We build small assembly cells for makers of valves and fittings. Operators still load plain brass bushes by hand. We need a vibratory bowl feeder that takes the bushes in bulk and brings them in single file, end to end, to our cell's pick point.

The feeder stands beside the cell in a dry factory hall, two shifts a day, with people working next to it. They must be able to look in, clear a jam and refill it without tools. Our placing unit stands on the feeder, so that the two keep their positions. A hopper, bought separately, clamps to a post on the feeder. Bowls that customers already own must fit the drive.

The maker is a machine-building shop with its own welders. It has no press tools or moulds, and one fitter sets up each machine with hand tools.

| Need | Target or limit |
|---|---|
| Volume | 60 a year |
| Bush | 10 mm diameter, 6 mm bore, 16 mm long |
| Output | 60 a minute, leaving to the left |
| Load | 15 kg of parts, tooled bowl up to 13 kg, 0.3 kg on the way to the pick point |
| Pick point | 1,225 mm above the floor, ±20 mm; at least 250 mm clear of the feeder's housing |
| Surface for placing unit (5 kg) | at least 200 mm beyond the pick point, 180 mm wide, 220 mm below the bushes |
| Hopper | 50 kg, on a 110 mm square post, top at about 1,190 mm |
| Bowl seat | spigot 165 mm, 4 mm high; eight M6 on a 186 mm circle |
| Overall size | 1,600 x 1,000 mm, 1,500 mm high |
| Mass | 250 kg |
| Noise | 75 dB(A) at 1 m |
| Supply | 200 V 50 Hz, 550 VA; 24 V DC; air at 6 bar |
| Cost to make | 9,000 euros, without controller |

---

Sixty bushes a minute, 16 mm long and end to end, make a file that moves at 16 mm/s. One lane is enough, and the difficulty lies in sorting and handover. The pick height sets the level of everything else.

**From the bowl to the pick point**

The rail needs to be 427 mm long. A plain chute would be cheapest, but against friction of up to 0.6 it must fall 0.6 x 427 = 256 mm. With a level rail the machine is 1,346 mm high over the lid's handle. A chute would lift bowl and cover to about 1,600, over the limit. So the rail is level and has its own small vibrating drive.

Both drives run at 100 Hz. The bowl twists ±0.2 degrees, which is ±0.71 mm at the outlet, 204 mm in front of its axis; the rail moves ±0.4. With the locating dowel's play, that uses 1.3 mm of a 2 mm gap. At 50 Hz the same acceleration takes four times the stroke, and the gap would exceed 4.5 mm, over a quarter of the bush. The rail lies 1 mm below the outlet, so no edge faces the bush.

**Twisting the bowl**

Three packs of steel leaves, leaning 15 degrees at 115 mm radius, join a cast iron counter-mass to an aluminium top that carries the specified seat. One vertical magnet could drive it, but the leaves give it a lever of only 115 x tan 15° = 31 mm: 45 N m would take 1,460 N. Three horizontal magnets at 105 mm need 143 N each, so I use those. At the poles' outer edge the gap of 0.8 mm closes by 123 x 0.0035 = 0.43 mm at full stroke.

Each pack has five leaves, 35 x 2 mm and 64 free. An end moves 115 x 0.0035 / cos 15° = 0.42 mm, and 3Etδ/L² gives 125 MPa of flatwise bending. The twist also bends the leaves on edge, which adds to that and is still to be worked out. Two shifts make 5.8 million strokes a day, so their life is to be tested. I estimate resonance at 109 Hz and a demand of 35 of the 45 N m, both to be tested. A leaf can change places with a filler to tune it. Three rubber isolators carry the drive.

Sixty a year pays for sand-casting patterns but not for dies. The price is soft threads under the upper spring bolts: I estimate 39 MPa of shear where the as-cast alloy yields at 49, so those bolts get 75 N m and no more.

**Sorting**

The bowl is 288 mm across, with a spiral 30 wide that climbs 33 mm a turn. Milled from solid it would start as a 69 kg stainless billet, which the cost aim rules out. I weld it from laser-cut, rolled and wound strip. A wiper 12 mm above the track turns away standing and stacked bushes, an air jet helps, and a ledge 7.5 mm wide drops any that lie crosswise. Plates on a shelf opposite the outer track balance this tooling; other tooling needs other plates.

The bowl sits on a turned adapter under a cone with one M16 screw. At 80 N m the screw pulls about 25 kN, and the seat holds 0.15 x 25,000 x 0.088, over 300 N m. The stroke asks for an estimated 115.

**The rail's drive**

Two packs of three leaves, 1.2 mm thick and 43.5 free, carry the rail. They lean 10 and 28 degrees to even out the throw along it. Full stroke bends them with 157 MPa; their life needs the same test as the bowl's leaves. About 4 kg moves against 4 kg of base and counterweight, equivalent to 2 kg. Tuned to an estimated 103 Hz, that needs 2 x 394,800 x 0.0004 x (1.03² − 1) = 19 N. The magnet gives 25. Damping acts a quarter cycle out of step, so √(25² − 19²) = 16 N is left for it. Trim plates on the counterweight set the tuning.

**Standing, levelling, reaching out**

A single column under the bowl would leave the 50 kg hopper at the end of a 15 mm deck, 554 mm out, and the deck would sag more than 1 mm. A second column stands directly under the hopper post. The hopper fixes the post at 110 mm square, so the columns use the same tube with a 4 mm wall, and the shop stocks one section. Plates and tubes are welded and painted; a machined cast stand would not suit the cost aim.

Three hollow push bolts, each with a pull bolt through it, level the bowl drive over ±10 mm. An aluminium riser carries a 20 mm aluminium cantilever, which holds the rail's drive on three M12 studs and runs on under the placing unit. The riser has to stand beside the bowl drive, so it holds the cantilever off its centre line. How far that twists the plate has to be worked out before release; if the placing unit and the rail shift too much, the plate needs a wide, shallow closed box underneath, as a plain rib hardly resists twist.

**Quiet, but open to the hand**

The cover is an octagon of 1.5 mm sheet, 550 across flats, lined with 25 mm foam. With no press tools it is folded on a brake, and a closed octagon can't come off one, so it is two shells welded together. A polycarbonate lid lifts off for refilling, and a magnet-held door opens at the side. The hopper tops up the bowl through an 80 mm hole in the lid, beside the handle and over the bowl's cone. So it has to be one whose chute reaches 535 mm from the post's centre, is at most 70 wide there and ends 30 above the lid. Then the lid can still rise the 23 mm that bring it and the handle's nuts over the rim, and slide out to the rear left. The chute stands only 10 mm beside the handle's front half, so the hand takes the rear half. The cover must drop over the rail, so its window is open below until an apron closes the lower part. Round the rail the window stays open, and noise will leave there.

**Bought parts, leads, assembly**

Magnets, rubber mounts, feet, hinges, connectors and sensors are bought. One sensor watches the bowl's level, and a fibre pair watches the queue on the rail. Leads run through clips to sockets under the deck. Each drive connector has its own earth bond to the deck, which a fixed wire earths, so pulling a plug leaves both drives earthed.

The fitter builds the bowl drive on the bench, with a toolmaker's clamp on each pack until its upper bolt is in. He sets it on the pillars, clamps the bowl, adds cantilever and rail, sets the handover, wires and tunes, then lowers the cover and closes it with apron and lid. The magnet gaps are set through key holes from below. The drive's jacket comes off in halves, though the screw beside the riser needs a bent key.

**Check against the brief**

- Volume, 60 a year: the processes suit it, with casting patterns but no dies or press tools. Whether one fitter can set up 60 isn't shown; his hours per machine are to be worked out.
- Bush, single file: channel 11 mm wide for the 10 mm bush; sorting to be tested.
- Output: to be tested.
- 15 kg of parts: missed as a working fill. At about 3.3 kg a litre the heap is over 70 mm deep and buries two turns, so the working fill of these bushes will be smaller. Carrying 15 kg is to be tested. A question to the buyer: may the bowl hold less, if the hopper tops it up when the level sensor calls? A closed lid would keep the bushes out, so the lid has a hole under the hopper's chute.
- Tooled bowl: about 10 kg estimated, to be weighed. One of 13 kg lowers the resonance, so the packs need retuning for it; to be tested.
- Load on the rail: 27 bushes of 6.8 g, 0.18 kg; carrying 0.3 kg is to be tested.
- Pick point: met, 1,225.5 mm; the feet give 29 mm down and 30 up. It stands 280 mm clear of the cover.
- Placing surface: met in size, 241 mm beyond the pick point, 198 wide at the tip, 253 below the bushes. With the 5 kg at its outer end the plate alone bends about 0.23 mm; riser and off-centre root add to that, to be tested.
- Hopper: met, post top at 1,192 mm, with a column straight below. Even with its weight 600 mm to one side, 300 N m puts only about 5 MPa on the tube. Hung that far out on the rail's side, though, it could let a push tip a machine that stands loose, as the feet under the post are only 156 mm apart. So four M12 rods, each with a washer and two nuts, glued 110 mm deep into the floor through holes in the base plate, hold it down on its feet. The nuts are run down only snug and locked against each other, as the plate stands 60 mm clear of the floor and a hard pull would bend it. The rods come with the machine, though the model shows only their holes, and the hopper goes on after them. Its weight then acts 496 mm outside the line of the feet. With a push of 300 N at 1.3 m that makes 243 + 390 = 633 N m, or 3.3 kN if a single rod, 190 mm inside that line, took it all without help from the machine's own weight. Over 12 x 110 mm of glue that is 0.8 MPa, and resin anchors in sound concrete take several times as much.
- Bowl seat: met, as specified: spigot 165 mm and 4 high, eight M6 on a 186 mm circle.
- Size: met, 1,391 x 874 x 1,346 mm, or 1,366 high with the feet run up 20.
- Mass: met by estimate, about 200 kg.
- Noise: to be tested; the open window is the weak spot, and the lid's hole adds to it. If it comes out above the limit, the window needs a foam-lined collar, at most 30 mm deep so that the pick point stays clear, and the hole a sleeve that slides up the chute before the lid is lifted.
- Supply: met with a limit; sensors take 24 V and the jet 6 bar. The magnets' full ratings would miss it by 5 VA, 3 x 175 + 30 = 555 VA, so the fitter sets the controller to limit the bowl to 2.5 A when he tunes it: that makes 200 x 2.5 + 30 = 530 VA and leaves 45 x (2.5/2.625)² = 41 N m, still over the estimated 35. Damping takes its share too, so whether a full bowl keeps its stroke at 2.5 A is to be tested.
- Access without tools: met for looking in, refilling and jams in the bowl, by the lid. The door's opening ends 40 mm below the bowl's rim, so it serves the drive and the queue sensor. In the outlet and the rail a stuck bush is reached with a wire through a 4 mm slit; how often one wedges there is to be tested. Socket screws would then call for a key, so knurled ones hold the outlet's cover and the rail's top strips, to come off by hand; whether these stay tight at 100 Hz is to be tested. Two on the strips sit close under the window's upper edge, and one on the outlet's cover lies 36 mm below the lid's ledge; whether fingers can turn them there is to be tested too. Until that is shown, a wedged bush counts as a miss; if they can't, the window's edge and the ledge must be cut back there.
- Cost: not costed, so the 9,000 euros aren't shown; parts and hours must be priced before release. The welded bowl and stand, the shared tube and the folded cover serve it.

**Open points, not yet in the model that follows**

- Bowl's fill: release waits for the buyer's answer. If he refuses, a larger bowl has to be worked out.
- Cantilever's twist: to be worked out before release, with the box underneath if it is too large.
- Wedged bush: the window's edge and the lid's ledge are cut back if fingers can't turn the knurled screws.
- Noise: collar and sleeve, if the test calls for them.

design.py (build123d, millimetres) builds the pieces and their assembly, and ends with product, the parts list, where each made piece names the folder of its shop programs. Its other words: bodies: what moves as one, the first standing still; joins: how the copies of a body hold; joints: a tree, each at 0 in the pose drawn; after: joints that move first; holds_by: the pair that keeps a setting, or hand, or load; loose: taken away before the rest moves; stops: copies that meet at the end of a range; couples: gears, screws, belts and cables; followers: pushed along until they touch; springs: their two ends; cables: drawn only; order: each copy with the way it comes from, and how far; show: about six seconds of the product at work; comes_out: pulls right out; yearly: how many are made in a year; spec: the ratings, loads, sizes and flows of such a product; drives: what moves each axis; tools: tool points with their payload. Part 1 of 4:

FILE: design.py
"""Vibratory bowl feeder of the 250 drive class: bowl, linear track and sound cover on a two-column stand."""
import math
from typing import NamedTuple

from build123d import *


# ---------------------------------------------------------------- stand: x along it, y across
STAND_TURN = -45
PLATE = 15
PLATE_CORNER = 10
# Edges that a hand meets are milled on the thick plates and the post, and brushed on long thin pieces; the mouths of their holes are countersunk.
EDGE_BREAK, SHEET_BREAK, MOUTH_BREAK = 0.5, 0.3, 0.3
BASE_TOP = 75
BASE_HALF = [(-286, 110), (-128, 262), (77, 262), (247, 108), (714, 108)]
DECK_HALF = [(-290, 115), (-130, 275), (114, 275), (199, 190), (548, 190), (548, 108), (701, 108)]
FEET = [(x, side * y) for x, y in ((-101, 232), (697, 78)) for side in (-1, 1)]
FOOT_M, FOOT_STEM, FOOT_D, FOOT_TOP_D, FOOT_RIM, FOOT_H = 16, 105, 80, 56, 11, 23
FLOOR_RODS, FLOOR_HOLE = [(x, side * y) for x, y in ((-35, 232), (505, 78)) for side in (-1, 1)], 16  # M12 rods, glued into the floor, hold the base plate down on its feet
CABINET_HOLES = [(-226 + 40 * k, side * 116) for k in range(4) for side in (-1, 1)]
HOPPER_HOLES = [(381, 0), (502, 0), (502, -170), (502, 170), (609, -85), (609, 85)]
TUBE, TUBE_WALL, TUBE_CORNER = 110, 4, 8
COLUMNS, COLUMN_L = (-223, 609), 685
VENT_D, VENT_Z = 5, 48
POST_L = 417
POST_HOLES = [(20, 19, 12), (-14, 69, 6.6), (14, 69, 6.6), (-31, 116, 6.6)]  # across, below the top, diameter
DECK_TOP = BASE_TOP + COLUMN_L + PLATE

# ---------------------------------------------------------------- track support
TRACK_Y = -204
SLAB, SLAB_CORNER = 20, 5
CANTILEVER_TOP = 972
CANTILEVER_TIP, CANTILEVER_KNEE, CANTILEVER_END = (-803, 99), (-610, 136), -189
TOOLING_SMALL = [(x, s * y) for x, y in ((-758, 56), (-786, 15), (-707, 89), (-627, 104), (-491, 104)) for s in (-1, 1)] + [(-448, -81), (-404, -81), (-337, -101)]
TOOLING_MEDIUM = [(x, s * y) for x, y in ((-786, 56), (-730, 56), (-581, 56), (-502, 56), (-469, 116)) for s in (-1, 1)] + [(-618, 56), (-618, -17), (-447, 3)]
TOOLING_LARGE = [(-764, 0), (-687, 56), (-687, -25), (-559, 50), (-559, -50)]
TOOLING_EDGE = (-448, -404)
RISER_AT, RISER_W, RISER_L, RISER_PITCH = (-220, -30), 45, 150, 55
RISER_H = CANTILEVER_TOP - SLAB - DECK_TOP
STUDS = [(-424, 0), (-214, -57), (-214, 57)]
STUD_M, STUD_L, STUD_IN = 12, 155, 18
STUD_THREADS, STUD_FLATS, STUD_AF, STUD_CHAMFER = (40, 72), (50, 76), 10, 1.2
SUB_TOP, SUB_X, SUB_W = 1090, (-442, -199), 150
SUB_HOLE, KEY_HOLE = 16, 8  # the track shifts 2 each way on its studs to meet the outlet
HEIGHT_RANGE = (-15, 5)  # what the studs' threads allow

# ---------------------------------------------------------------- linear drive: z = 0 on the sub-plate, parts run toward -x
LINEAR_X = -294
# The pack at the entry leans more than the one at the exit. On buffers of 60 to 150 N/mm that offsets the drive's pitching:
# the rail throws at 25 to 29 degrees from end to end.
TRACK_LEANS = (10, 28)
LINEAR_W, BASE_W, LINEAR_ENDS = 50, 38, (-96, 98)  # the vibrating cheeks pass outside the side plates, with 1 of air a side
BUFFER_D, BUFFER_H, BUFFER_STUD, BUFFER_X, BUFFER_Y = 15, 15, 10, (-87, 84), 31
BUFFER_POCKET = (18, 7)  # the buffers stand sunk in the sub-plate
FOOT_PLATE_Z, FOOT_PLATE_T, EAR_W = BUFFER_H - BUFFER_POCKET[1], 3, 16
FOOT_PLATE_SCREWS = (-68, 0, 35)
LINEAR_BASE_Z, LINEAR_BASE_H = FOOT_PLATE_Z + FOOT_PLATE_T, 25
MEMBER_Z, MEMBER_H = 71, 25
SEATS, SEAT_Z = (-71, 66), 52
# The six leaves, 43.5 free, ring at 103 Hz with four trim plates. Each plate is worth 1.4 Hz: none gives 109 and six give 101; fewer than four take screws of 25.
SMALL_LEAF, SMALL_LEAF_HOLES, SMALL_LEAVES = (73, 36, 1.2), (58, 18), 3
SMALL_CLAMP_L, SMALL_CLAMP_T, SPACER_T, SPACER_HOLE = 14.5, 4, 1, 5.2
TRACK_POLE_X, TRACK_GAP, TRACK_STROKE = -8, 1, 0.4
TRACK_MAGNET_X, TRACK_ARMATURE_X, TRACK_MAGNET_Y = 24, -27, 9
TRACK_CORE, TRACK_LEG, TRACK_COIL, TRACK_CORE_Z = (32, 48, 16), 16, (31, 22), 17.5  # laminations EI 48, set flush with the side plates
SIDE_T, SIDE_SCREWS, SIDE_SCREW_Z, SIDE_CORNER = 5, (-58, 39), 17, 2
SIDE_OUTLINE = [(-96, 12), (-78, 12), (-78, 3), (75, 3), (75, 12), (95, 12), (95, 3), (119, 3), (119, 94), (98, 94), (98, 52), (60, 52), (0, 28), (-96, 28)]
CHEEK_T, CHEEK_SCREWS, CHEEK_SCREW_Z, TIE_AT, TIE_SLOT = 4, (-45, -10, 25, 60), 88, (64, 60), 35
CHEEK_OUTLINE = [(-96, 30), (-16, 30), (-16, 81), (-1, 81), (-1, 31), (8, 26), (85, 26), (85, 53), (96, 53), (96, 95), (-96, 95)]
CHEEK_WINDOW = [(-90, 42), (-74, 42), (-74, 73), (-68, 79), (-68, 89), (-90, 89)]
CHEEK_CABLE, CHEEK_NOTCH, WEIGHT_CLIP = (29, 52), 20, (131, 28)  # the magnet's lead passes clear of the cheek, and is clipped to the counterweight
TOP_PLATE_W, TOP_PLATE_T, TOP_PLATE_SCREWS = 50, 10, (-42, 8, 55)
WEIGHT_L, WEIGHT_NECK, WEIGHT_W, WEIGHT_Z, WEIGHT_H = 44, 22, 50, 4, 90
WEIGHT_SCREW_X, WEIGHT_SCREW_Z, WEIGHT_SLOT = 108.5, (49, 65), 36
TRIM, TRIM_PLATES, TRIM_PITCH = (84, 48, 4), 4, 50

# ---------------------------------------------------------------- rail, for a bush of 10 x 16
PART_D, PART_BORE, PART_L, PART_X = 10, 6, 16, 120
CHANNEL = PART_D + 1
STEP = 0.5  # at each joint the running face falls by this, and the wall stands back
RAIL_EXIT, RAIL_ENTRY, MOUTH_L, MOUTH_W, MOUTH_LEDGE = -248, 159, 20, 38, 6
CARRIER_T, CARRIER_SCREWS, CARRIER_SCREW_Y = 12, (-85, 0, 85), 16
FLOOR_H, FLOOR_SCREWS, MOUTH_SCREW_Y = 18, (-200, -110, 20, 115), 6.5
GUIDE_T, GUIDE_H, GROOVE_W, GROOVE_DEPTH = 8, 30, 11, 3
GUIDE_SEAM_Z, GUIDE_SEAM_DEPTH = 15, 0.5
CROSS_SCREWS, CROSS_SCREW_Z = (-241, -141, -41, 59, 135), 4.5
SIGHT_HOLES, SIGHT_D, SIGHT_Z = (-175, -141, -41, 57, 64), 3, 21
SENSOR_PORTS, SENSOR_PORT_Z = (-190, 106), 22
QUEUE_SENSOR_X, FIBRE_D, FIBRE_HEAD, FIBRE_EXIT = 146, 2.2, (7, 8), (10, 5.5)  # a beam crosses the channel between two fibre heads
FLARE_L, FLARE_W, FLARE_Z = 8, 1.2, FLOOR_H - 1  # lead-in where parts enter the outlet and the rail
TOP_GUIDE_T, TOP_GUIDE_SLIT, TOP_GUIDE_SCREWS = 3, 4, (-180, -70, 70, 180)
RAIL_W = CHANNEL + 2 * GUIDE_T
RAIL_MIDDLE = (RAIL_EXIT - MOUTH_L + RAIL_ENTRY) / 2
CARRIER_Z = MEMBER_Z + MEMBER_H + TOP_PLATE_T
RAIL_Z = CARRIER_Z + CARRIER_T

# ---------------------------------------------------------------- bowl drive: z = 0 under the counter-mass, a spring pack on +x
BOWL_AT, DRIVE_TURN = (-22, 0), 80
THIRDS, SPRING_LEAN = (0, 120, 240), 15
DRIVE_D, DRIVE_H = 290, 218
ISOLATOR_D, ISOLATOR_H, ISOLATOR_T, ISOLATOR_STUD, ISOLATOR_BUSH, ISOLATOR_CIRCLE = 40, 30, 2, 23, 8, 220
MASS_BAND, MASS_H = 36, 48
CAST_DRAFT, CAST_FILLET, FIXTURE_R = 2, 3, 60
# Five leaves a pack, 64 free, bend flatwise and on edge and ring at 109 Hz with this bowl, or 105 if each clamp gives 1; the stroke takes 35 of the magnets' 45 N m.
# To tune it, a leaf and its spacers take a filler's place or give theirs to one, so the magnet gap stays.
SPRING_R, LEAF, LEAF_HOLES, LEAF_HOLE, LEAVES, FILLERS = 115, (108, 35, 2), 86, 12.5, 5, 4
CLAMP_L, CLAMP_T, LUG_L, LUG_W, LUG_KNEE, SHELF_L, SHELF_PLAY = 22, 6, 50, 38, (0.3, 12), 31, 0.15
MAGNET_ANGLE, MAGNET_R, POLE_Y, BOWL_GAP, BOWL_TWIST = 60, 105, -15, 0.8, 0.2
CORE, CORE_LEG, COIL_W, MAGNET_FOOT = (36, 44, 66), 22, 56, 20
PAD_H, MAGNET_SCREWS, ARMATURE_SCREWS, ARMATURE_SCREW_R = 4, (-4, 18), (-39, -19), 113
HEAD_Y, HEAD_H = (-47, -11), 18
TOP_D, TOP_T, SPIGOT_D, SPIGOT_H, BOLT_CIRCLE = 280, 18, 165, 4, 186  # bowl seat of the 250 drive class
# The jacket's halves come off to the front and the rear, clear of the riser; its screws' angles are those on the machine.
# Each half is screwed near both its ends, so that they don't ring with the drive; in service, a bent key turns the screw beside the riser.
JACKET_T, JACKET_H, JACKET_ARC, JACKET_HOLE, JACKET_SCREW_ANGLES = 1.5, 124, 179, 6.5, {-1: (205, 270, 335), 1: (25, 90, 155)}
ROLLED_ARC = 359.9  # a rolled shell up to its welded seam
LEAD_ANGLE, LEAD_NOTCH, LEAD_CLIP_R, JACKET_LIFT = -32, (22, 30), 118, 24  # the rear half is lifted off the lead first
BOX, BOX_EARS, MAIN_GLAND, SMALL_GLAND, GLAND_OFFSET = (50, 50, 30), 62, (16, 14), (11, 11), 12
EARTH_REACH, EARTH_PAD = 78, 16  # a cast pad, faced bare
TOP_Z = DRIVE_H - ISOLATOR_H - SPIGOT_H - TOP_T
FILLER_T = LEAF[2] + SPACER_T
PACK_Z, PACK_T = (MASS_H + TOP_Z) / 2, (LEAVES + FILLERS) * FILLER_T - SPACER_T
FILLERS_UNDER = FILLERS // 2
LEAF_LEVELS = [(FILLERS_UNDER + k) * FILLER_T for k in range(LEAVES)]
FILLER_LEVELS = [k * FILLER_T for k in range(FILLERS_UNDER)] + [PACK_T - k * FILLER_T for k in range(FILLERS - FILLERS_UNDER, 0, -1)]
LEAD = -2 * math.pi * SPRING_R * math.tan(math.radians(SPRING_LEAN))

# ---------------------------------------------------------------- bowl: z = 0 in its seat, the ledge ends on +x
ADAPTER_D, ADAPTER_T, PILOT_D, PILOT_H, FIT, CENTRE_M = 204, 22, 40, 16, 0.06, 16
DOWEL_ANGLE, DOWEL_PROUD, DOWEL_SLOT, DOWEL_TIGHT = 22.5, 3.5, 11, 0.02  # one dowel clocks top casting, adapter and bowl
SPANNER_HOLE, SPANNER_ANGLE = (8, 10), 67.5  # for a hook spanner with pin, DIN 1810 B
BOWL_D, BOWL_H, BOWL_T, BOTTOM_T, BOWL_SEAM = 288, 134, 2, 4, 120
SPIRAL_W, SPIRAL_PITCH, SPIRAL_ARC, OUTLET_Z = 30, 33, 1272, 120
# Spiral and ledge are banked toward the wall. A bush that lies along the wall stays on the ledge; one that lies across, or in a second row, falls back.
BANK, LEDGE_BANK, LEDGE_W, LEDGE_ARC, LEDGE_GAP = 5, 10, 7.5, 25, 0.1
SPIRAL_DIP, SKIRT_ARC = (10, 39), (35, 280)  # from the spiral's start; the skirt shuts off the room under it until a bush can tumble there
DRAIN_R, DRAIN_ANGLES = 126, (60, 165, 270)  # the room behind the skirt drains
# The cone is the bowl's clamp: relieved underneath, it presses the bottom onto the adapter with its rim alone.
CONE_R, CONE_EDGE, CONE_SLOPE, CONE_BOSS_R, CONE_H, CONE_RELIEF, CONE_PLAY = 108, 2, 15, 32, 36, (88, 1.5), (0.3, 2)
# Opposite the outer track, a shelf and its plates bring the bowl's centre of mass onto the axis; plates are added or left off to suit the tooling.
BALANCE_ANGLE, BALANCE_ARC, BALANCE_R, BALANCE_Z, BALANCE_SHELF_T = 82, 44, (149, 180), 100, 6
BALANCE_T, BALANCE_PLATES, BALANCE_SCREW_ANGLE = 4, 4, 12
LINING_T, LINING_GAP = 1.5, 0.3
# The wiper climbs faster than the spiral, so the gap opens behind its edge; it is set in slots.
WIPER_ANGLE, WIPER_R, WIPER_ARC, WIPER_T, WIPER_GAP, WIPER_CLIMB, WIPER_SCREWS, WIPER_SLOT = 185, 115, 30, 8, 12, 4.5, (3, -9), 7.5
NOZZLE_ANGLE, NOZZLE_D, NOZZLE_L, NOZZLE_NOSE, NOZZLE_HOLE, JET_D = 140, 12, 12, 6, 6.3, 1.5
TRACK_T, FENCE_H, FENCE_LAND, WIDENING_ARC, NOTCH_ARC = 3, 14, 4, 5, 56
INNER_FENCE_START, NOSE_R, NOSE_ARC = 11, 40, 25  # the channel's mouth is 14 wide
GUSSET_T, GUSSET_H, GUSSET_ANGLES = 4, 70, (-70, -100)
OUTLET_W, OUTLET_TONGUE, OUTLET_FLOOR, OUTLET_SCREW_Y = 36, 20, 11, 13
HANDOVER_GAP, HANDOVER_DROP = 2, 1  # strokes and the dowel's play take 1.3 of the gap; strokes and a full bowl 0.5 of the drop
BOWL_R = BOWL_D / 2 - BOWL_T
SPIRAL_START, TRACK_Z = SPIRAL_ARC + LEDGE_ARC, OUTLET_Z + STEP
SKIRT_R = BOWL_R - SPIRAL_W
FENCE_R = BOWL_AT[1] - TRACK_Y + CHANNEL / 2
FENCE_X, FENCE_ARC = BOWL_R + STEP - FENCE_R, 90
INNER_FENCE_R, INNER_FENCE_ARC = FENCE_R - CHANNEL - BOWL_T, FENCE_ARC - INNER_FENCE_START
OUTLET_L = BOWL_AT[0] + FENCE_X - LINEAR_X - RAIL_ENTRY - HANDOVER_GAP
OUTLET_SCREWS = (-OUTLET_L + 8, -8)
BOWL_Z = SUB_TOP + RAIL_Z + FLOOR_H + HANDOVER_DROP - OUTLET_Z
DRIVE_Z = BOWL_Z - ADAPTER_T - TOP_T - TOP_Z
SETTING_TOP = DRIVE_Z - ISOLATOR_H

# ---------------------------------------------------------------- three-screw setting
SETTING_TURN, SETTING_R, SETTING_FLAT, SETTING_HOLE, SETTING_RANGE = 105, 180, 120, 150, 10
PUSH_PITCH, PUSH_ANGLE = 287, 120
PUSH_M, PUSH_LEAD, PUSH_L, PUSH_HEAD, PUSH_AF, PUSH_BORE = 16, 1.5, 56, 9, 24, 10  # the pull bolt floats 1 each way
MAGNET_KEY_HOLE = 12  # the magnet gaps are set through these
PILLAR_D, PILLAR_H, PILLAR_SPIGOT = 36, 63, (12, 8)

# ---------------------------------------------------------------- sound cover: z = 0 on the deck, faces named by the way they look
COVER_R, COVER_H, COVER_LIFT, SHEET, BEND_R = 275, 530, 5, 1.5, 1.5
FRONT_FACES, REAR_FACES = (135, 180, 225, 270, 315, 360, 405), (45, 90, 135)
WINDOW_FACE, WINDOW_WINGS, WINDOW_Z, WINDOW_CORNER = 180, (89, 173), (140, 485), 2
RELIEF_WINGS, RELIEF_H, RELIEF_Z = (20, 196), 95, 375
LAP_W, LAP_SCREW_Z, SHEET_HOLE, APRON_HOLE = 22, (17, 129), 6, 7
DOOR_FACE, DOOR_Z = 315, 268
OPENING, DOOR, DOOR_FRAME = (81, 78, 316), (85, 100, 340), (94, 110, 358)  # hinge wing, catch wing, height
DOOR_CORNER, DOOR_GAP = 8, 0.5
LIP_WING, LIP_H, LIP_L, LIP_ANGLE = 107, 60, 10, 45  # bent out for the fingers
HINGE_WING, HINGE_PITCH, HINGE, HINGE_HOLES, KNUCKLE_D, PIN_D = 87, 212, (50, 50, 8), (32, 28), 14, 5
CATCH_WING, CATCH_PITCH, CATCH_D, CATCH_HOLE = 90, 160, 10, 10.15
RIM_W, RIM_H, MITRE_GAP = 20, 15, 0.4
LEDGE_T, LEDGE_R, GASKET_T, GASKET_W = 2, 236, 2, 14
RING_T, RING_W = 8, 20
RING_SCREWS = [(0, 0), (45, 0), (90, 0), (180, -60), (270, 0), (315, 0)]  # face, along it
LID_R, LID_T, LID_CORNER = 251.5, 5, 6
CHUTE_AT, CHUTE_D = (55, -50), 80  # the hopper's chute drops the parts through this hole in the lid, clear of the level sensor
HANDLE_PITCH, HANDLE_H, HANDLE_BEND, HANDLE_SECTION = 128, 49, 16, (20, 15)
HANDLE_FOOT = 10  # under the screws' heads
LINER_T, LINER_W, LINER_Z, NARROW_LINER_W, DOOR_LINER = 25, 204, (9, 511), 90, (42, 290)
COVER_SIDE = 2 * COVER_R * math.tan(math.pi / 8)
LEDGE_Z, DOOR_FACE_OUT = COVER_H - RIM_H - LEDGE_T, 2 * SHEET + DOOR_GAP

# ---------------------------------------------------------------- sockets under the deck, sensors
SOCKETS_AT, SOCKET_PLATE, SOCKET_CUTOUT, SOCKET_SCREWS = (0, 195), (190, 70, 4), (160, 46), (174, 50)
POWER_SOCKETS, POWER_CUTOUT, POWER_SCREWS, POWER_BACK, POWER_GLAND = (-24, -60), 22, 30, 12, 24
BOND_D = 3.6  # earth wire of 2.5 mm2
POWER_GLAND_D, POWER_ENTRIES = 20, {7: -3, BOND_D: 5}  # the holes in the gland's seal, by the lead's diameter
SENSOR_SOCKETS, AIR_INLET = (10, 38), 64
SENSOR_POST_AT, SENSOR_POST_D, SENSOR_POST_L = (195, 20), 20, 478
ARM_L, ARM_W, ARM_T, ARM_TURN = 140, 28, 5, 178
DECK_EARTHS, EARTH_STUD_AT = [(75, 105), (32, 152)], (53, 223)  # a bond from each drive connector, and a stud for the host's
DECK_CLIP, QUEUE_CLIP, LEVEL_CLIP, ARM_CLIP = (-98, -30), (70, -60), (229, 65), (55, -5)
EDGE_CLIPS = {7: -100, 4: -145}  # on the cantilever's end: they keep the track's lead and the fibres out of the jacket's way
AMPLIFIER_AT, AMPLIFIER, AMPLIFIER_HOLES, AMPLIFIER_PORTS = (75, -180), (70, 30, 10), 24, 7  # within reach of the door

# ---------------------------------------------------------------- standard parts
PITCH = {3: 0.5, 4: 0.7, 5: 0.8, 6: 1, 8: 1.25, 10: 1.5, 12: 1.75, 16: 2}
CLEAR = {3: 3.4, 4: 4.5, 5: 5.5, 6: 6.6, 8: 9, 10: 11, 12: 13, 16: 17.5}
CAP_HEAD = {3: (5.5, 2.5), 4: (7, 3), 5: (8.5, 4), 6: (10, 5), 8: (13, 6), 10: (16, 8), 12: (18, 10), 16: (24, 14)}  # ISO 4762: diameter, key
BUTTON_HEAD = {3: (5.7, 2), 4: (7.6, 2.5), 5: (9.5, 3), 6: (10.5, 4)}  # ISO 7380
SUNK_KEY, SUNK_HEAD = {4: 2.5, 5: 3}, 2.24  # ISO 10642
KNURLED_HEAD = {3: (12, 6, 2.5, 7.5), 4: (16, 8, 3.5, 9.5)}  # DIN 464: diameter, collar, rim, height
NUT = {4: (7, 3.2), 5: (8, 4.7), 6: (10, 5.2), 12: (18, 10.8)}  # ISO 4032: across flats, height
LOCK_NUT_H = {4: 5, 5: 6.2, 6: 7}  # ISO 10511
THIN_NUT = (24, 8)  # ISO 4035 M16
WASHER = {4: (4.3, 9, 0.8), 6: (6.4, 12, 1.6), 8: (8.4, 16, 1.6), 12: (13, 24, 2.5)}  # ISO 7089
WEDGE_WASHER = (17, 30.7, 3.4)  # DIN 25201-4 M16, a pair
DOWEL = (8, 32, 0.8)  # ISO 2338: diameter, length, chamfer
SPRING_WASHER = {5: (5.3, 11, 1.2), 6: (6.4, 14, 1.5), 8: (8.4, 18, 2)}  # DIN 6796, pressed flat
STAR_WASHER, LUG_T = {5: (5.3, 10, 0.6), 6: (6.4, 11, 0.7)}, 0.8  # DIN 6798 A, ring terminal
CLINCH_HOLE = 6.4
CLIP_W, CLIP_T, CLIP_LINER, CLIP_BEND, CLIP_HOLE, CLIP_WIDE = 12, 0.8, 1.5, 1.5, 5.3, 14.4
CLIP_REACH, CLIP_LINING = {7: 12, 4: 11}, {7: (4.36, 278), 4: (3.21, 268)}  # P-clips, by the lead's diameter
M12_PINS, M12_PIN_D, M12_CORE, M12_DEEP, M12_THREAD, M12_FLANGE, M12_TAIL, M12_NUT = 1.945, 1, 8.4, 9, 16, (20, 4), 15, (19, 3)  # IEC 61076-2-101, A coded
M12_REACH, M12_CUP, M12_COLLAR, PLUG_RING, PLUG_BODY, PLUG_L = 8.5, 8.7, (2.4, 2, -9), (15, 17), (13, 7), 45
DRILL_POINT, TAP_RUN_OUT = 118, 3  # degrees, pitches

UP, DOWN = (0, 0, 1), (0, 0, -1)
FRONT, BACK, LEFT, RIGHT = (0, -1, 0), (0, 1, 0), (-1, 0, 0), (1, 0, 0)
ON, UNDER = (Align.CENTER, Align.CENTER, Align.MIN), (Align.CENTER, Align.CENTER, Align.MAX)
SIDES = (-1, 1)


# ================================================================ features
class Bore(NamedTuple):
    """A drilled hole: tapped if it has a pitch, with a counterbore (diameter, depth) or a countersink if given."""
    at: tuple
    along: tuple
    d: float
    depth: float
    pitch: float = 0
    blind: bool = False
    counterbore: tuple = ()
    countersink: float = 0


def tapped(at, along, m, depth, blind=True, pitch=0):
    return Bore(tuple(at), tuple(along), m, depth, pitch or PITCH[m], blind)


def hole_shape(b):
    r, core = b.d / 2, (b.d - b.pitch) / 2
    if b.counterbore:
        profile = [(b.counterbore[0] / 2, 0), (b.counterbore[0] / 2, b.counterbore[1]), (r, b.counterbore[1])]
    else:
        profile = [(b.countersink / 2, 0), (r, b.countersink / 2 - r)] if b.countersink else [(r, 0)]
    floor = b.depth + TAP_RUN_OUT * b.pitch
    end = [(core, b.depth), (core, floor), (0, floor + core / math.tan(math.radians(DRILL_POINT / 2)))] if b.blind else [(0, b.depth)]
    return turned(dict.fromkeys([(0, 0), *profile, (r, b.depth), *end]))


def drill(bores):
    """Cuts the holes into the part that is being built."""
    shapes = {size: hole_shape(b) for size, b in {b[2:]: b for b in bores}.items()}
    if bores:
        add([Plane(b.at, z_dir=b.along) * shapes[b[2:]] for b in bores], mode=Mode.SUBTRACT)


def polar(r, angle, x=0, y=0):
    return (x + r * math.cos(math.radians(angle)), y + r * math.sin(math.radians(angle)))


def spot(place, x=0, y=0, z=0):
    return tuple((place * Pos(x, y, z)).position)


def way(place, direction):
    return tuple(Vector(spot(place, *direction)) - place.position)


def seat(at, direction):
    """The place of a screw, nut or washer that bears at a point and stands out in a direction."""
    return Plane(at, z_dir=direction).location


def on_stand(x, y):
    return spot(Rot(0, 0, -STAND_TURN), x, y)[:2]


def plate(outline, thickness, bores=()):
    with BuildPart() as part:
        extrude(outline, amount=thickness)
        drill(bores)
    return part.part


def mouth(at, along, d):
    """The countersink that breaks the edge of a hole."""
    return Bore(tuple(at), tuple(along), d, 2 * MOUTH_BREAK, countersink=d + 2 * MOUTH_BREAK)


def plate_mouths(bores, thickness):
    """The mouths of those holes that go right through a plate, on both its faces."""
    return [mouth((*b.at[:2], z), along, b.d) for b in bores if b.along == DOWN and not b.blind for z, along in ((thickness, DOWN), (0, UP))]


def chamfered_plate(outline, thickness, bores=(), edge=EDGE_BREAK):
    with BuildPart() as part:
        extrude(outline, amount=thickness)
        chamfer(part.faces().filter_by(Plane.XY).edges(), edge)
        drill(bores)
        drill(plate_mouths(bores, thickness))
    return part.part


def rounded_outline(corners, radius):
    with BuildSketch() as outline:
        Polygon(*corners, align=None)
        fillet(outline.vertices(), radius)
    return outline.sketch


def holed_rectangle(length, width, radius, holes=(), d=0):
    with BuildSketch() as outline:
        RectangleRounded(length, width, radius)
        if holes:
            with Locations(*holes):
                Circle(d / 2, mode=Mode.SUBTRACT)
    return outline.sketch


def ring_sector(r0, r1, start, end):
    with BuildSketch() as sector:
        with BuildLine():
            inner, outer = CenterArc((0, 0), r0, start, end - start), CenterArc((0, 0), r1, start, end - start)
            Line(inner @ 0, outer @ 0)
            Line(inner @ 1, outer @ 1)
        make_face()
    return sector.sketch


def turned(profile):
    with BuildPart() as part:
        with BuildSketch(Plane.XZ):
            Polygon(*profile, align=None)
        revolve(axis=Axis.Z)
    return part.part


def flare(x, y, side):
    """The wedge that opens a wall at y toward that side, over the last stretch before x."""
    with BuildSketch() as wedge:
        Polygon(*[(x - FLARE_L, y), (x, y), (x, y + side * FLARE_W)][::side], align=None)
    return wedge.sketch


def both_sides(half):
    return [(x, -y) for x, y in half] + half[::-1]


# ================================================================ stand
PILLARS = [polar(PUSH_PITCH / math.sqrt(3), PUSH_ANGLE + a, *BOWL_AT) for a in THIRDS]
RISER_SCREWS = [(RISER_AT[0], RISER_AT[1] + k * RISER_PITCH) for k in (-1, 0, 1)]
RING_HOLES = [spot(Rot(0, 0, face), COVER_R - SHEET - RING_W / 2, along)[:2] for face, along in RING_SCREWS]
SOCKET_HOLES = [(i * SOCKET_SCREWS[0] / 2, j * SOCKET_SCREWS[1] / 2) for i in SIDES for j in SIDES]
AMPLIFIER_SCREWS = [(AMPLIFIER_AT[0] + s * AMPLIFIER_HOLES / 2, AMPLIFIER_AT[1]) for s in SIDES]
BASE_BORES = ([tapped((*p, PLATE), DOWN, FOOT_M, PLATE, blind=False) for p in FEET]
              + [tapped((*p, PLATE), DOWN, 8, PLATE, blind=False) for p in CABINET_HOLES]
              + [Bore((*p, PLATE), DOWN, FLOOR_HOLE, PLATE) for p in FLOOR_RODS])
DECK_BORES = ([tapped((*p, PLATE), DOWN, 5, PLATE, blind=False) for p in HOPPER_HOLES + [on_stand(*q) for q in (*DECK_EARTHS, DECK_CLIP, QUEUE_CLIP, LEVEL_CLIP)]]
              + [tapped((*on_stand(*p), PLATE), DOWN, 3, 8) for p in AMPLIFIER_SCREWS]
              + [tapped((SOCKETS_AT[0] + x, SOCKETS_AT[1] + y, PLATE), DOWN, 5, PLATE, blind=False) for x, y in SOCKET_HOLES]
              + [Bore((*on_stand(*p), PLATE), DOWN, d, PLATE) for d, spots in
                 ((PILLAR_SPIGOT[0], PILLARS), (CLEAR[10], RISER_SCREWS), (CLEAR[6] + 0.4, RING_HOLES), (CLEAR[8], [SENSOR_POST_AT]), (CLEAR[6], [EARTH_STUD_AT])) for p in spots])
COLUMN_BORES = [Bore((TUBE / 2, 0, VENT_Z), LEFT, VENT_D, TUBE_WALL)]
POST_BORES = [Bore((x, s * TUBE / 2, POST_L - below), (0, -s, 0), d, TUBE_WALL, countersink=d + 2 * MOUTH_BREAK) for x, below, d in POST_HOLES for s in SIDES]


def base_outline():
    return rounded_outline(both_sides(BASE_HALF), PLATE_CORNER)


def make_base_plate():
    return chamfered_plate(base_outline(), PLATE, BASE_BORES)


def deck_outline():
    with BuildSketch() as outline:
        Polygon(*both_sides(DECK_HALF), align=None)
        fillet(outline.vertices(), PLATE_CORNER)
        with Locations(SOCKETS_AT):
            RectangleRounded(*SOCKET_CUTOUT, PLATE_CORNER, mode=Mode.SUBTRACT)
    return outline.sketch


def make_deck():
    return chamfered_plate(deck_outline(), PLATE, DECK_BORES)


def tube_section():
    with BuildSketch() as section:
        RectangleRounded(TUBE, TUBE, TUBE_CORNER)
        RectangleRounded(TUBE - 2 * TUBE_WALL, TUBE - 2 * TUBE_WALL, TUBE_CORNER - TUBE_WALL, mode=Mode.SUBTRACT)
    return section.sketch


def make_column():
    with BuildPart() as column:
        extrude(tube_section(), amount=COLUMN_L)
        drill(COLUMN_BORES)
    return column.part


def make_hopper_post():
    with BuildPart() as post:
        extrude(tube_section(), amount=POST_L)
        chamfer(post.faces().sort_by(Axis.Z)[-1].edges(), EDGE_BREAK)
        drill(POST_BORES)
    return post.part


def make_levelling_foot():
    r = FOOT_M / 2
    return turned([(0, 0), (FOOT_D / 2, 0), (FOOT_D / 2, FOOT_RIM), (FOOT_TOP_D / 2, FOOT_H), (r, FOOT_H), (r, FOOT_STEM - 0.6), (r - 0.6, FOOT_STEM), (0, FOOT_STEM)])


# ================================================================ three-screw setting
PILLAR_BORES = [tapped((0, 0, PILLAR_H), DOWN, 8, 20)]
SETTING_BORES = ([tapped((x - BOWL_AT[0], y - BOWL_AT[1], PLATE), DOWN, PUSH_M, PLATE, blind=False, pitch=PUSH_LEAD) for x, y in PILLARS]
                 + [Bore((*polar(ISOLATOR_CIRCLE / 2, DRIVE_TURN + a), PLATE), DOWN, CLEAR[8], PLATE) for a in THIRDS]
                 + [Bore(spot(Rot(0, 0, DRIVE_TURN + MAGNET_ANGLE + a), MAGNET_R, y, PLATE), DOWN, MAGNET_KEY_HOLE, PLATE) for a in THIRDS for y in MAGNET_SCREWS])
PILLAR_PROFILE = [(PILLAR_SPIGOT[0] / 2 - 0.6, -PILLAR_SPIGOT[1]), (PILLAR_SPIGOT[0] / 2 - 0.1, 0.5 - PILLAR_SPIGOT[1]), (PILLAR_SPIGOT[0] / 2 - 0.1, 0),
                  (PILLAR_D / 2, 0), (PILLAR_D / 2, PILLAR_H - 1), (PILLAR_D / 2 - 1, PILLAR_H)]
PUSH_RELIEF = (PUSH_M / 2 - 1.1, 4)


def make_pillar():
    with BuildPart() as pillar:
        add(turned([(0, -PILLAR_SPIGOT[1]), *PILLAR_PROFILE, (0, PILLAR_H)]))
        drill(PILLAR_BORES)
    return pillar.part


def make_push_bolt():
    r, (neck, width) = PUSH_M / 2, PUSH_RELIEF
    with BuildPart() as bolt:
        add(turned([(0, 0), (r - 1, 0), (r, 1), (r, PUSH_L - width), (neck, PUSH_L - width), (neck, PUSH_L), (0, PUSH_L)]))
        with BuildSketch(Plane.XY.offset(PUSH_L)):
            RegularPolygon(PUSH_AF / 2, 6, major_radius=False)
        extrude(amount=PUSH_HEAD)
        Cylinder(PUSH_BORE / 2, PUSH_L + PUSH_HEAD, align=ON, mode=Mode.SUBTRACT)
    return bolt.part


def setting_outline():
    with BuildSketch() as outline:
        Polygon(*[spot(Rot(0, 0, SETTING_TURN + a), SETTING_R, s * SETTING_FLAT / 2)[:2] for a in THIRDS for s in SIDES], align=None)
        fillet(outline.vertices(), PLATE_CORNER)
        Circle(SETTING_HOLE / 2, mode=Mode.SUBTRACT)
    return outline.sketch


def make_setting_plate():
    with BuildPart() as setting:
        extrude(setting_outline(), amount=PLATE)
        drill(SETTING_BORES)
    return setting.part


# ================================================================ bowl drive
# A pack's own frame: x along the leaves, z square to them toward the lower bolt's head, z = 0 on the lower seat.
PACK = Pos(SPRING_R, 0, PACK_Z) * Rot(-SPRING_LEAN, 0, 0) * Plane((0, PACK_T / 2, 0), x_dir=UP, z_dir=FRONT).location
PACKS = [Rot(0, 0, a) * PACK for a in THIRDS]
MAGNETS = [Rot(0, 0, MAGNET_ANGLE + a) for a in THIRDS]
LOWER_SEATS = [p * Pos(-LEAF_HOLES / 2, 0, 0) for p in PACKS]
UPPER_SEATS = [p * Pos(LEAF_HOLES / 2, 0, PACK_T) * Rot(0, 180, 0) for p in PACKS]
TOP_SEATS = [Pos(0, 0, -TOP_Z) * s for s in UPPER_SEATS]
JACKET_HOLE_Z, NOTCH_ANGLE = (MASS_H - MASS_BAND) / 2, DRIVE_TURN + LEAD_ANGLE
JACKET_SCREWS = [Rot(0, 0, a - DRIVE_TURN) * seat((DRIVE_D / 2, 0, MASS_BAND + JACKET_HOLE_Z), RIGHT) for s in SIDES for a in JACKET_SCREW_ANGLES[s]]
LEAD_FRAME = Rot(0, 0, LEAD_ANGLE)
BOX_HOLES = [spot(LEAD_FRAME, 0, s * BOX_EARS / 2)[:2] for s in SIDES]
BOX_GLANDS = [Rot(0, 0, turn) * seat((BOX[0] / 2, s * GLAND_OFFSET, BOX[2] / 2), RIGHT) for turn, s in ((90, -1), (180, 1), (270, 1), (180, -1))]  # three magnets, earth
EARTH_AT, DOWEL_AT = spot(LEAD_FRAME, -EARTH_REACH, GLAND_OFFSET)[:2], polar(BOLT_CIRCLE / 2, DOWEL_ANGLE)
SEAT_THREAD, JACKET_SEAT_D = 36, DRIVE_D - 2 * JACKET_T
TOP_PROFILE = [(TOP_D / 2, 0), (TOP_D / 2, TOP_T - 1), (TOP_D / 2 - 1, TOP_T), (SPIGOT_D / 2, TOP_T), (SPIGOT_D / 2, TOP_T + SPIGOT_H - 0.8), (SPIGOT_D / 2 - 0.8, TOP_T + SPIGOT_H)]
MASS_SEAT_BORES = [tapped(spot(s), way(s, DOWN), 12, SEAT_THREAD) for s in LOWER_SEATS]
MASS_UNDER_BORES = ([tapped((*polar(ISOLATOR_CIRCLE / 2, a), 0), UP, 8, ISOLATOR_STUD + 2) for a in THIRDS]
                    + [Bore(spot(m, MAGNET_R, y), UP, CLEAR[8], MASS_H + PAD_H, counterbore=(15, 16)) for m in MAGNETS for y in MAGNET_SCREWS])
MASS_TOP_BORES = [tapped((*p, MASS_H), DOWN, 5, 11) for p in BOX_HOLES + [spot(LEAD_FRAME, LEAD_CLIP_R, -CLIP_REACH[7])[:2]]]
EARTH_BORE = tapped((*EARTH_AT, MASS_H + PAD_H), DOWN, 5, 12)
MASS_RIM_BORES = [tapped(spot(s, z=-JACKET_T), way(s, DOWN), 5, 10) for s in JACKET_SCREWS]
MASS_FIXTURE_BORES, TOP_FIXTURE_BORES = ([Bore((*polar(FIXTURE_R, a), h), DOWN, CLEAR[6], h) for a in THIRDS] for h in (MASS_H, TOP_T + SPIGOT_H))  # for the mill's fixture
TOP_SEAT_BORES = [tapped(spot(s), way(s, DOWN), 12, SEAT_THREAD) for s in TOP_SEATS]
SEAT_HOLES = [polar(BOLT_CIRCLE / 2, 45 * k) for k in range(8)]
TOP_BORES = ([tapped((*p, TOP_T), DOWN, 6, 11.5) for p in SEAT_HOLES]
             + [Bore(spot(m, ARMATURE_SCREW_R, y, TOP_T), DOWN, CLEAR[8], TOP_T + PAD_H, counterbore=(18, 10)) for m in MAGNETS for y in ARMATURE_SCREWS])
TOP_DOWEL_BORE = Bore((*DOWEL_AT, TOP_T), DOWN, DOWEL[0] + 0.2, 8, blind=True)
MAGNET_PAD = (MAGNET_R, POLE_Y + CORE[1] / 2, CORE[0] + 8, CORE[1] + 8)  # centre and size
ARMATURE_PAD = (MAGNET_R, sum(HEAD_Y) / 2, CORE[0] + 8, HEAD_Y[1] - HEAD_Y[0] + 8)
LUG_SEAT = Pos(0, 0, -MASS_H) * LOWER_SEATS[0]
SHELF = CLAMP_L / 2 + SHELF_PLAY


def spring_lug(stock=0):
    """A lug on z = 0 with draft all round. Its seat leans back, and the pack's end stands on a shelf that keeps the leaves and spacers in line."""
    (_, seat_y, height), (_, shelf_y, _) = spot(LUG_SEAT, CLAMP_L / 2), spot(LUG_SEAT, -SHELF, 0, SHELF_L)
    (taper, knee), half = LUG_KNEE, LUG_W / 2 + 1
    with BuildPart() as lug:
        with BuildSketch() as plan:
            ends = [(SPRING_R + half - taper * (abs(y) - knee), y) for y in (shelf_y, seat_y + LUG_L)]
            Polygon((SPRING_R - half, shelf_y), ends[0], (SPRING_R + half, -knee), (SPRING_R + half, knee), ends[1], (SPRING_R - half, seat_y + LUG_L), align=None)
            fillet(plan.vertices(), CAST_FILLET + 1)
        extrude(amount=height, taper=CAST_DRAFT)
        with Locations(LUG_SEAT * Pos(stock - SHELF, 0, stock)):
            Box(LUG_L, 2 * LUG_W, LUG_L, align=(Align.MIN, Align.CENTER, Align.MIN), mode=Mode.SUBTRACT)
    return lug.part


def magnet_pad(pad, height):
    with BuildPart() as boss:
        with BuildSketch():
            with Locations(pad[:2]):
                RectangleRounded(*pad[2:], 2 * CAST_FILLET)
        extrude(amount=height, taper=CAST_DRAFT)
    return boss.part


def earth_pad(height):
    with BuildPart() as boss:
        with Locations(EARTH_AT):
            Cone(EARTH_PAD / 2, EARTH_PAD / 2 - height * math.tan(math.radians(CAST_DRAFT)), height, align=ON)
    return boss.part


def roots(casting, z):
    """The edges at which lugs and pads rise from the face at that height."""
    face = casting.faces().filter_by(Plane.XY).filter_by_position(Axis.Z, z - 0.1, z + 0.1).sort_by(SortBy.AREA)[-1]
    return [edge for wire in face.inner_wires() for edge in wire.edges()]


def make_counter_mass():
    with BuildPart() as mass:
        Cylinder(DRIVE_D / 2, MASS_BAND, align=ON)
        Cylinder(JACKET_SEAT_D / 2, MASS_H, align=ON)
        with Locations((0, 0, MASS_H)):
            with PolarLocations(0, 3):
                add(spring_lug())
            with PolarLocations(0, 3, MAGNET_ANGLE):
                add(magnet_pad(MAGNET_PAD, PAD_H))
            add(earth_pad(PAD_H))
        fillet(roots(mass, MASS_H), CAST_FILLET)
        drill(MASS_SEAT_BORES + MASS_UNDER_BORES + MASS_TOP_BORES + MASS_RIM_BORES + MASS_FIXTURE_BORES + [EARTH_BORE])
    return mass.part


def hanging_pad(height):
    return magnet_pad((ARMATURE_PAD[0], -ARMATURE_PAD[1], *ARMATURE_PAD[2:]), height).rotate(Axis.X, 180)


def make_top_casting():
    with BuildPart() as top:
        add(turned([(0, 0), *TOP_PROFILE, (0, TOP_T + SPIGOT_H)]))
        with PolarLocations(0, 3):
            add(spring_lug().rotate(Axis.X, 180))
        with PolarLocations(0, 3, MAGNET_ANGLE):
            add(hanging_pad(PAD_H))
        fillet(roots(top, 0), CAST_FILLET)
        drill(TOP_SEAT_BORES + TOP_BORES + TOP_FIXTURE_BORES + [TOP_DOWEL_BORE])
    return top.part


def make_leaf_spring():
    return plate(holed_rectangle(*LEAF[:2], 2, [(s * LEAF_HOLES / 2, 0) for s in SIDES], LEAF_HOLE), LEAF[2])


def pack_plate(thickness):
    return plate(holed_rectangle(CLAMP_L, LEAF[1], 2, [(0, 0)], LEAF_HOLE), thickness)


def make_leaf_spacer():
    return pack_plate(SPACER_T)


def make_pack_filler():
    return pack_plate(FILLER_T)


def make_clamp_plate():
    return pack_plate(CLAMP_T)


MAGNET_BORES = [tapped((0, y - POLE_Y, 0), UP, 8, 16) for y in MAGNET_SCREWS]
ARMATURE_BORES = [tapped((ARMATURE_SCREW_R - MAGNET_R, y - POLE_Y, 0), DOWN, 8, 15) for y in ARMATURE_SCREWS]
ARMATURE_DROP, COIL_Z = TOP_Z - MASS_H - 2 * PAD_H - MAGNET_FOOT, MASS_H + PAD_H + MAGNET_FOOT + CORE[2] / 2


def make_bowl_magnet():
    """Potted coil on an E core, on its foot; the poles lie in y = 0."""
    back = (Align.CENTER, Align.MIN, Align.MIN)
    with BuildPart() as magnet:
        Box(CORE[0], CORE[1], MAGNET_FOOT + CORE[2], align=back)
        with Locations(*[(0, 0, MAGNET_FOOT + CORE[2] / 2 + s * CORE_LEG * 0.75) for s in SIDES]):
            Box(CORE[0], 1.5 * CORE_LEG, CORE_LEG / 2, align=(Align.CENTER, Align.MIN, Align.CENTER), mode=Mode.SUBTRACT)
        with BuildSketch(Plane.XZ.offset(-2)):
            with Locations((0, MAGNET_FOOT + CORE[2] / 2)):
                RectangleRounded(COIL_W, 2 * CORE_LEG - 2, 9)
        extrude(amount=-(1.5 * CORE_LEG - 3))
        drill(MAGNET_BORES)
    return magnet.part


def make_bowl_armature():
    """Laminated bar on its hanger; the head's face lies in z = 0, the magnet's poles in y = 0."""
    hung = (Align.CENTER, Align.MAX, Align.MAX)
    with BuildPart() as armature:
        with Locations((0, HEAD_Y[1] - POLE_Y, 0)):
            Box(CORE[0], HEAD_Y[1] - HEAD_Y[0], HEAD_H, align=hung)
        with Locations((0, -BOWL_GAP - CORE_LEG / 2, 0)):
            Box(CORE[0] - 4, 14, ARMATURE_DROP - 4, align=hung)
        with Locations((0, -BOWL_GAP, CORE[2] - ARMATURE_DROP)):
            Box(CORE[0], CORE_LEG / 2, CORE[2], align=hung)
        drill(ARMATURE_BORES)
    return armature.part


def jacket_half(side):
    """A half of the jacket, turned as it stands on the machine."""
    with BuildPart() as half:
        extrude(ring_sector(DRIVE_D / 2 - JACKET_T, DRIVE_D / 2, 90 * side - JACKET_ARC / 2, 90 * side + JACKET_ARC / 2), amount=JACKET_H)
        drill([Bore((*polar(DRIVE_D / 2, a), JACKET_HOLE_Z), (*polar(-1, a), 0), JACKET_HOLE, 2 * JACKET_T) for a in JACKET_SCREW_ANGLES[side]])
    return half.part


def make_jacket():
    return jacket_half(-1)


def make_rear_jacket():
    with BuildPart() as jacket:
        add(jacket_half(1))
        with BuildSketch(Plane((0, 0, 0), x_dir=(*polar(1, NOTCH_ANGLE + 90), 0), z_dir=(*polar(1, NOTCH_ANGLE), 0))):
            SlotOverall(2 * LEAD_NOTCH[1], LEAD_NOTCH[0], rotation=90)
        extrude(amount=DRIVE_D, mode=Mode.SUBTRACT)
    return jacket.part


def make_terminal_box():
    with BuildPart() as box:
        extrude(holed_rectangle(*BOX[:2], 6), amount=BOX[2])
        fillet(box.edges().group_by(Axis.Z)[-1], 2)
        extrude(holed_rectangle(16, BOX_EARS + 12, 4, [(0, s * BOX_EARS / 2) for s in SIDES], CLEAR[5]), amount=3)
        with Locations((BOX[0] / 2, 0, BOX[2] / 2)):
            Cylinder(MAIN_GLAND[0] / 2, MAIN_GLAND[1], rotation=(0, 90, 0), align=ON)
        with Locations(*BOX_GLANDS):
            Cylinder(SMALL_GLAND[0] / 2, SMALL_GLAND[1], align=ON)
    return box.part


def mount_plate(d, t, m, z=0, stud=0, bush=0):
    """End plate of a rubber mount, with a stud outside or a tapped bush inside; the upper one has its face at z."""
    with BuildPart() as end:
        with Locations(Location((0, 0, z), (180 if z else 0, 0, 0))):
            Cylinder(d / 2 - 0.3, t, align=ON)
            if bush:
                Cylinder(0.78 * m, bush + 1, align=ON)
                Cylinder(m / 2, bush, align=ON, mode=Mode.SUBTRACT)
        if stud:
            Cylinder(m / 2, stud, align=UNDER)
            chamfer(end.faces().sort_by(Axis.Z)[0].edges(), 0.12 * m)
    return end.part


def mount_rubber(d, h, t, m=0, bush=0):
    with BuildPart() as rubber:
        with Locations((0, 0, h / 2)):
            Cylinder(d / 2, h - 2 * t)
        if bush:
            with Locations((0, 0, h)):
                Cylinder(0.78 * m + 0.02, 2 * bush + 2.04, mode=Mode.SUBTRACT)
    return rubber.part


# ================================================================ bowl
ADAPTER_BORES = [Bore((*p, ADAPTER_T), DOWN, CLEAR[6], ADAPTER_T, counterbore=(11, 7)) for p in SEAT_HOLES]
SPANNER_BORES = [Bore((*polar(ADAPTER_D / 2, SPANNER_ANGLE + 90 * k), ADAPTER_T / 2), (*polar(-1, SPANNER_ANGLE + 90 * k), 0), *SPANNER_HOLE, blind=True) for k in range(4)]
DOWEL_BORE, ADAPTER_THREAD = Bore((*DOWEL_AT, ADAPTER_T), DOWN, DOWEL[0] - DOWEL_TIGHT, ADAPTER_T), tapped((0, 0, ADAPTER_T + PILOT_H), DOWN, CENTRE_M, ADAPTER_T + PILOT_H, blind=False)
RECESS_H, SLOT_FRAME = SPIGOT_H + 0.5, Rot(0, 0, DRIVE_TURN + DOWEL_ANGLE) * Pos(BOLT_CIRCLE / 2, 0)

ADAPTER_PROFILE = [(0, RECESS_H), (SPIGOT_D / 2 + FIT / 2, RECESS_H), (SPIGOT_D / 2 + FIT / 2, 0.5), (SPIGOT_D / 2 + FIT / 2 + 0.5, 0), (ADAPTER_D / 2 - 0.5, 0), (ADAPTER_D / 2, 0.5),
                   (ADAPTER_D / 2, ADAPTER_T - 0.5), (ADAPTER_D / 2 - 0.5, ADAPTER_T), (PILOT_D / 2 - FIT / 2, ADAPTER_T), (PILOT_D / 2 - FIT / 2, ADAPTER_T + PILOT_H - 1),
                   (PILOT_D / 2 - FIT / 2 - 1, ADAPTER_T + PILOT_H), (0, ADAPTER_T + PILOT_H)]
CONE_TOP = [(CONE_BOSS_R - 1, CONE_H), (CONE_BOSS_R, CONE_H - 1), (CONE_BOSS_R, BOTTOM_T + CONE_EDGE + (CONE_R - CONE_BOSS_R) * math.tan(math.radians(CONE_SLOPE))), (CONE_R, BOTTOM_T + CONE_EDGE)]
CONE_BORE_R, CONE_RELIEF_Z = (PILOT_D + CONE_PLAY[0]) / 2, BOTTOM_T + CONE_RELIEF[1]
CONE_UNDERSIDE = [(CONE_RELIEF[0], BOTTOM_T), (CONE_RELIEF[0] - CONE_RELIEF[1], CONE_RELIEF_Z), (CONE_BORE_R + 1, CONE_RELIEF_Z), (CONE_BORE_R, CONE_RELIEF_Z + 1),
                  (CONE_BORE_R, PILOT_H + CONE_PLAY[1]), (CLEAR[CENTRE_M] / 2, PILOT_H + CONE_PLAY[1])]
DRAIN_BORES = [Bore((*polar(DRAIN_R, SPIRAL_START - a), BOTTOM_T), DOWN, CLEAR[6], BOTTOM_T) for a in DRAIN_ANGLES]
BALANCE_BORES = [tapped((*polar(sum(BALANCE_R) / 2, s * BALANCE_SCREW_ANGLE), BALANCE_SHELF_T), DOWN, 6, BALANCE_SHELF_T, blind=False) for s in SIDES]
NOZZLE_BORES = [tapped((0, 0, NOZZLE_L), DOWN, 5, 6)]
FENCE_FRAME = Pos(FENCE_X, 0, TRACK_Z)
OUTLET_FRAME = Pos(FENCE_X, CHANNEL / 2 - FENCE_R, OUTLET_Z)
OUTLET_TOP, TONGUE_Z = GUIDE_H - FLOOR_H, STEP - TRACK_T
OUTLET_BORES = ([tapped((OUTLET_TONGUE / 2, s * OUTLET_SCREW_Y, TONGUE_Z), DOWN, 4, OUTLET_FLOOR + TONGUE_Z, blind=False) for s in SIDES]
                + [tapped((x, s * OUTLET_SCREW_Y, OUTLET_TOP), DOWN, 4, 9) for x in OUTLET_SCREWS for s in SIDES])


def over_spiral(angle, r=BOWL_R, bank=BANK):
    """Height of the spiral's running face at a radius, an angle before the outer track begins."""
    return TRACK_Z + 2 * STEP - SPIRAL_PITCH * angle / 360 + (BOWL_R - r) * math.tan(math.radians(bank))


def under_spiral(angle, r):
    """Headroom over the bottom at a radius, an angle after the spiral's start."""
    return over_spiral(SPIRAL_START - angle, r) - BOWL_T / math.cos(math.radians(BANK)) - BOTTOM_T


def wound_radius(width, bank):
    """Radius of the middle of a banked strip that lies against the wall."""
    return round(BOWL_R - 0.05 - width / 2 * math.cos(math.radians(bank)) - BOWL_T / 2 * math.sin(math.radians(bank)), 2)


def wound_place(angle, width, bank, drop=0):
    return Rot(0, 0, angle) * Pos(0, 0, over_spiral(angle, wound_radius(width, bank), bank) - BOWL_T / 2 / math.cos(math.radians(bank)) - drop)


NOZZLE_FRAME = seat((*polar(BOWL_D / 2, NOZZLE_ANGLE), over_spiral(NOZZLE_ANGLE) + PART_D + 2), (*polar(1, NOZZLE_ANGLE), 0))
WIPER_RISE = polar(BOWL_R, WIPER_ARC / 2)[1] * math.sin(math.radians(WIPER_CLIMB))
WIPER_FRAME = Rot(0, 0, WIPER_ANGLE) * Pos(0, 0, over_spiral(WIPER_ANGLE + WIPER_ARC / 2) + WIPER_GAP + WIPER_RISE + WIPER_T / 2) * Rot(-WIPER_CLIMB, 0, 0) * Pos(0, 0, -WIPER_T / 2)
WIPER_BORES = [tapped((*polar(BOWL_R, a), WIPER_T / 2), (*polar(-1, a), 0), 4, 8.5) for a in WIPER_SCREWS]
WIPER_SLOTS = [(WIPER_ANGLE + a, spot(WIPER_FRAME, *b.at)[2]) for a, b in zip(WIPER_SCREWS, WIPER_BORES)]  # angle, height
SKIRT_HEIGHTS = [under_spiral(a, SKIRT_R + BOWL_T) - 0.05 for a in SKIRT_ARC]
SKIRT_SPAN, SKIRT_END = SKIRT_ARC[1] - SKIRT_ARC[0], Rot(0, 0, SPIRAL_START - SKIRT_ARC[1])


def make_bowl_adapter():
    with BuildPart() as adapter:
        add(turned(ADAPTER_PROFILE))
        drill(ADAPTER_BORES + SPANNER_BORES + [DOWEL_BORE, ADAPTER_THREAD])
    return adapter.part


def bottom_outline(bore):
    """The spiral's start dips into a notch in the rim, so that it begins below the lining over its whole width."""
    with BuildSketch() as outline:
        Circle(BOWL_R - 0.1)
        Circle(bore / 2, mode=Mode.SUBTRACT)
        with Locations(*[b.at[:2] for b in DRAIN_BORES]):
            Circle(CLEAR[6] / 2, mode=Mode.SUBTRACT)
        notch = [(SKIRT_R - 0.4, -0.2), (SKIRT_R - 0.4, SPIRAL_DIP[0]), (BOWL_R, SPIRAL_DIP[1]), (BOWL_D, SPIRAL_DIP[1] / 2), (BOWL_R, -0.2)]
        Polygon(*[polar(r, SPIRAL_START - a) for r, a in notch], align=None, mode=Mode.SUBTRACT)
    return outline.sketch


def make_bowl_bottom():
    """Its bore and slot locate it on the adapter, and on the jig in which the bowl is welded."""
    with BuildPart() as bottom:
        with BuildSketch():
            add(bottom_outline(PILOT_D))
            with Locations(SLOT_FRAME):
                SlotOverall(DOWEL_SLOT, DOWEL[0] + FIT, mode=Mode.SUBTRACT)
        extrude(amount=BOTTOM_T)
    return bottom.part


def make_bowl_cone():
    return turned([(CLEAR[CENTRE_M] / 2, CONE_H), *CONE_TOP, (CONE_R, BOTTOM_T), *CONE_UNDERSIDE])


def balance_sector(inner):
    with BuildSketch() as outline:
        add(ring_sector(inner, BALANCE_R[1], -BALANCE_ARC / 2, BALANCE_ARC / 2))
        fillet(outline.vertices().group_by(Axis.X)[-1], 4)
    return outline.sketch


def make_balance_shelf():
    return plate(balance_sector(BOWL_D / 2), BALANCE_SHELF_T, BALANCE_BORES)


def make_balance_weight():
    with BuildPart() as weight:
        with BuildSketch():
            add(balance_sector(BALANCE_R[0]))
            with Locations(*[b.at[:2] for b in BALANCE_BORES]):
                Circle(CLEAR[6] / 2, mode=Mode.SUBTRACT)
        extrude(amount=BALANCE_T)
    return weight.part


def make_bowl_wall():
    with BuildPart() as wall:
        extrude(ring_sector(BOWL_R, BOWL_D / 2, BOWL_SEAM + 180 - ROLLED_ARC / 2, BOWL_SEAM + 180 + ROLLED_ARC / 2), amount=BOWL_H)
        with BuildSketch(Plane.XY.offset(TRACK_Z - TRACK_T)):  # the track leaves the bowl through this notch
            add(ring_sector(BOWL_R - 5, BOWL_R + 5, -NOTCH_ARC, 0))
        extrude(amount=BOWL_H, mode=Mode.SUBTRACT)
        with BuildSketch(*[Plane((*polar(BOWL_R, a), z), x_dir=UP, z_dir=(*polar(1, a), 0)) for a, z in WIPER_SLOTS]):
            SlotOverall(WIPER_SLOT, CLEAR[4])
        extrude(amount=2 * BOWL_T, both=True, mode=Mode.SUBTRACT)
        drill([Bore(spot(NOZZLE_FRAME), way(NOZZLE_FRAME, DOWN), NOZZLE_HOLE, 2 * BOWL_T)])
    return wall.part


def wound_strip(width, bank, arc):
    """Flat bar, wound on edge and banked outward; it starts on +x and rises clockwise."""
    with BuildPart() as strip:
        path = Edge.make_helix(SPIRAL_PITCH, SPIRAL_PITCH * arc / 360, wound_radius(width, bank), lefthand=True)
        with BuildSketch(Plane(path @ 0, x_dir=RIGHT, z_dir=path % 0)):
            Rectangle(width, BOWL_T, rotation=-bank)
        sweep(path=path, is_frenet=True)
    return strip.part


def make_spiral_track():
    return wound_strip(SPIRAL_W, BANK, SPIRAL_ARC)


def make_selector_ledge():
    return wound_strip(LEDGE_W, LEDGE_BANK, LEDGE_ARC - LEDGE_GAP)
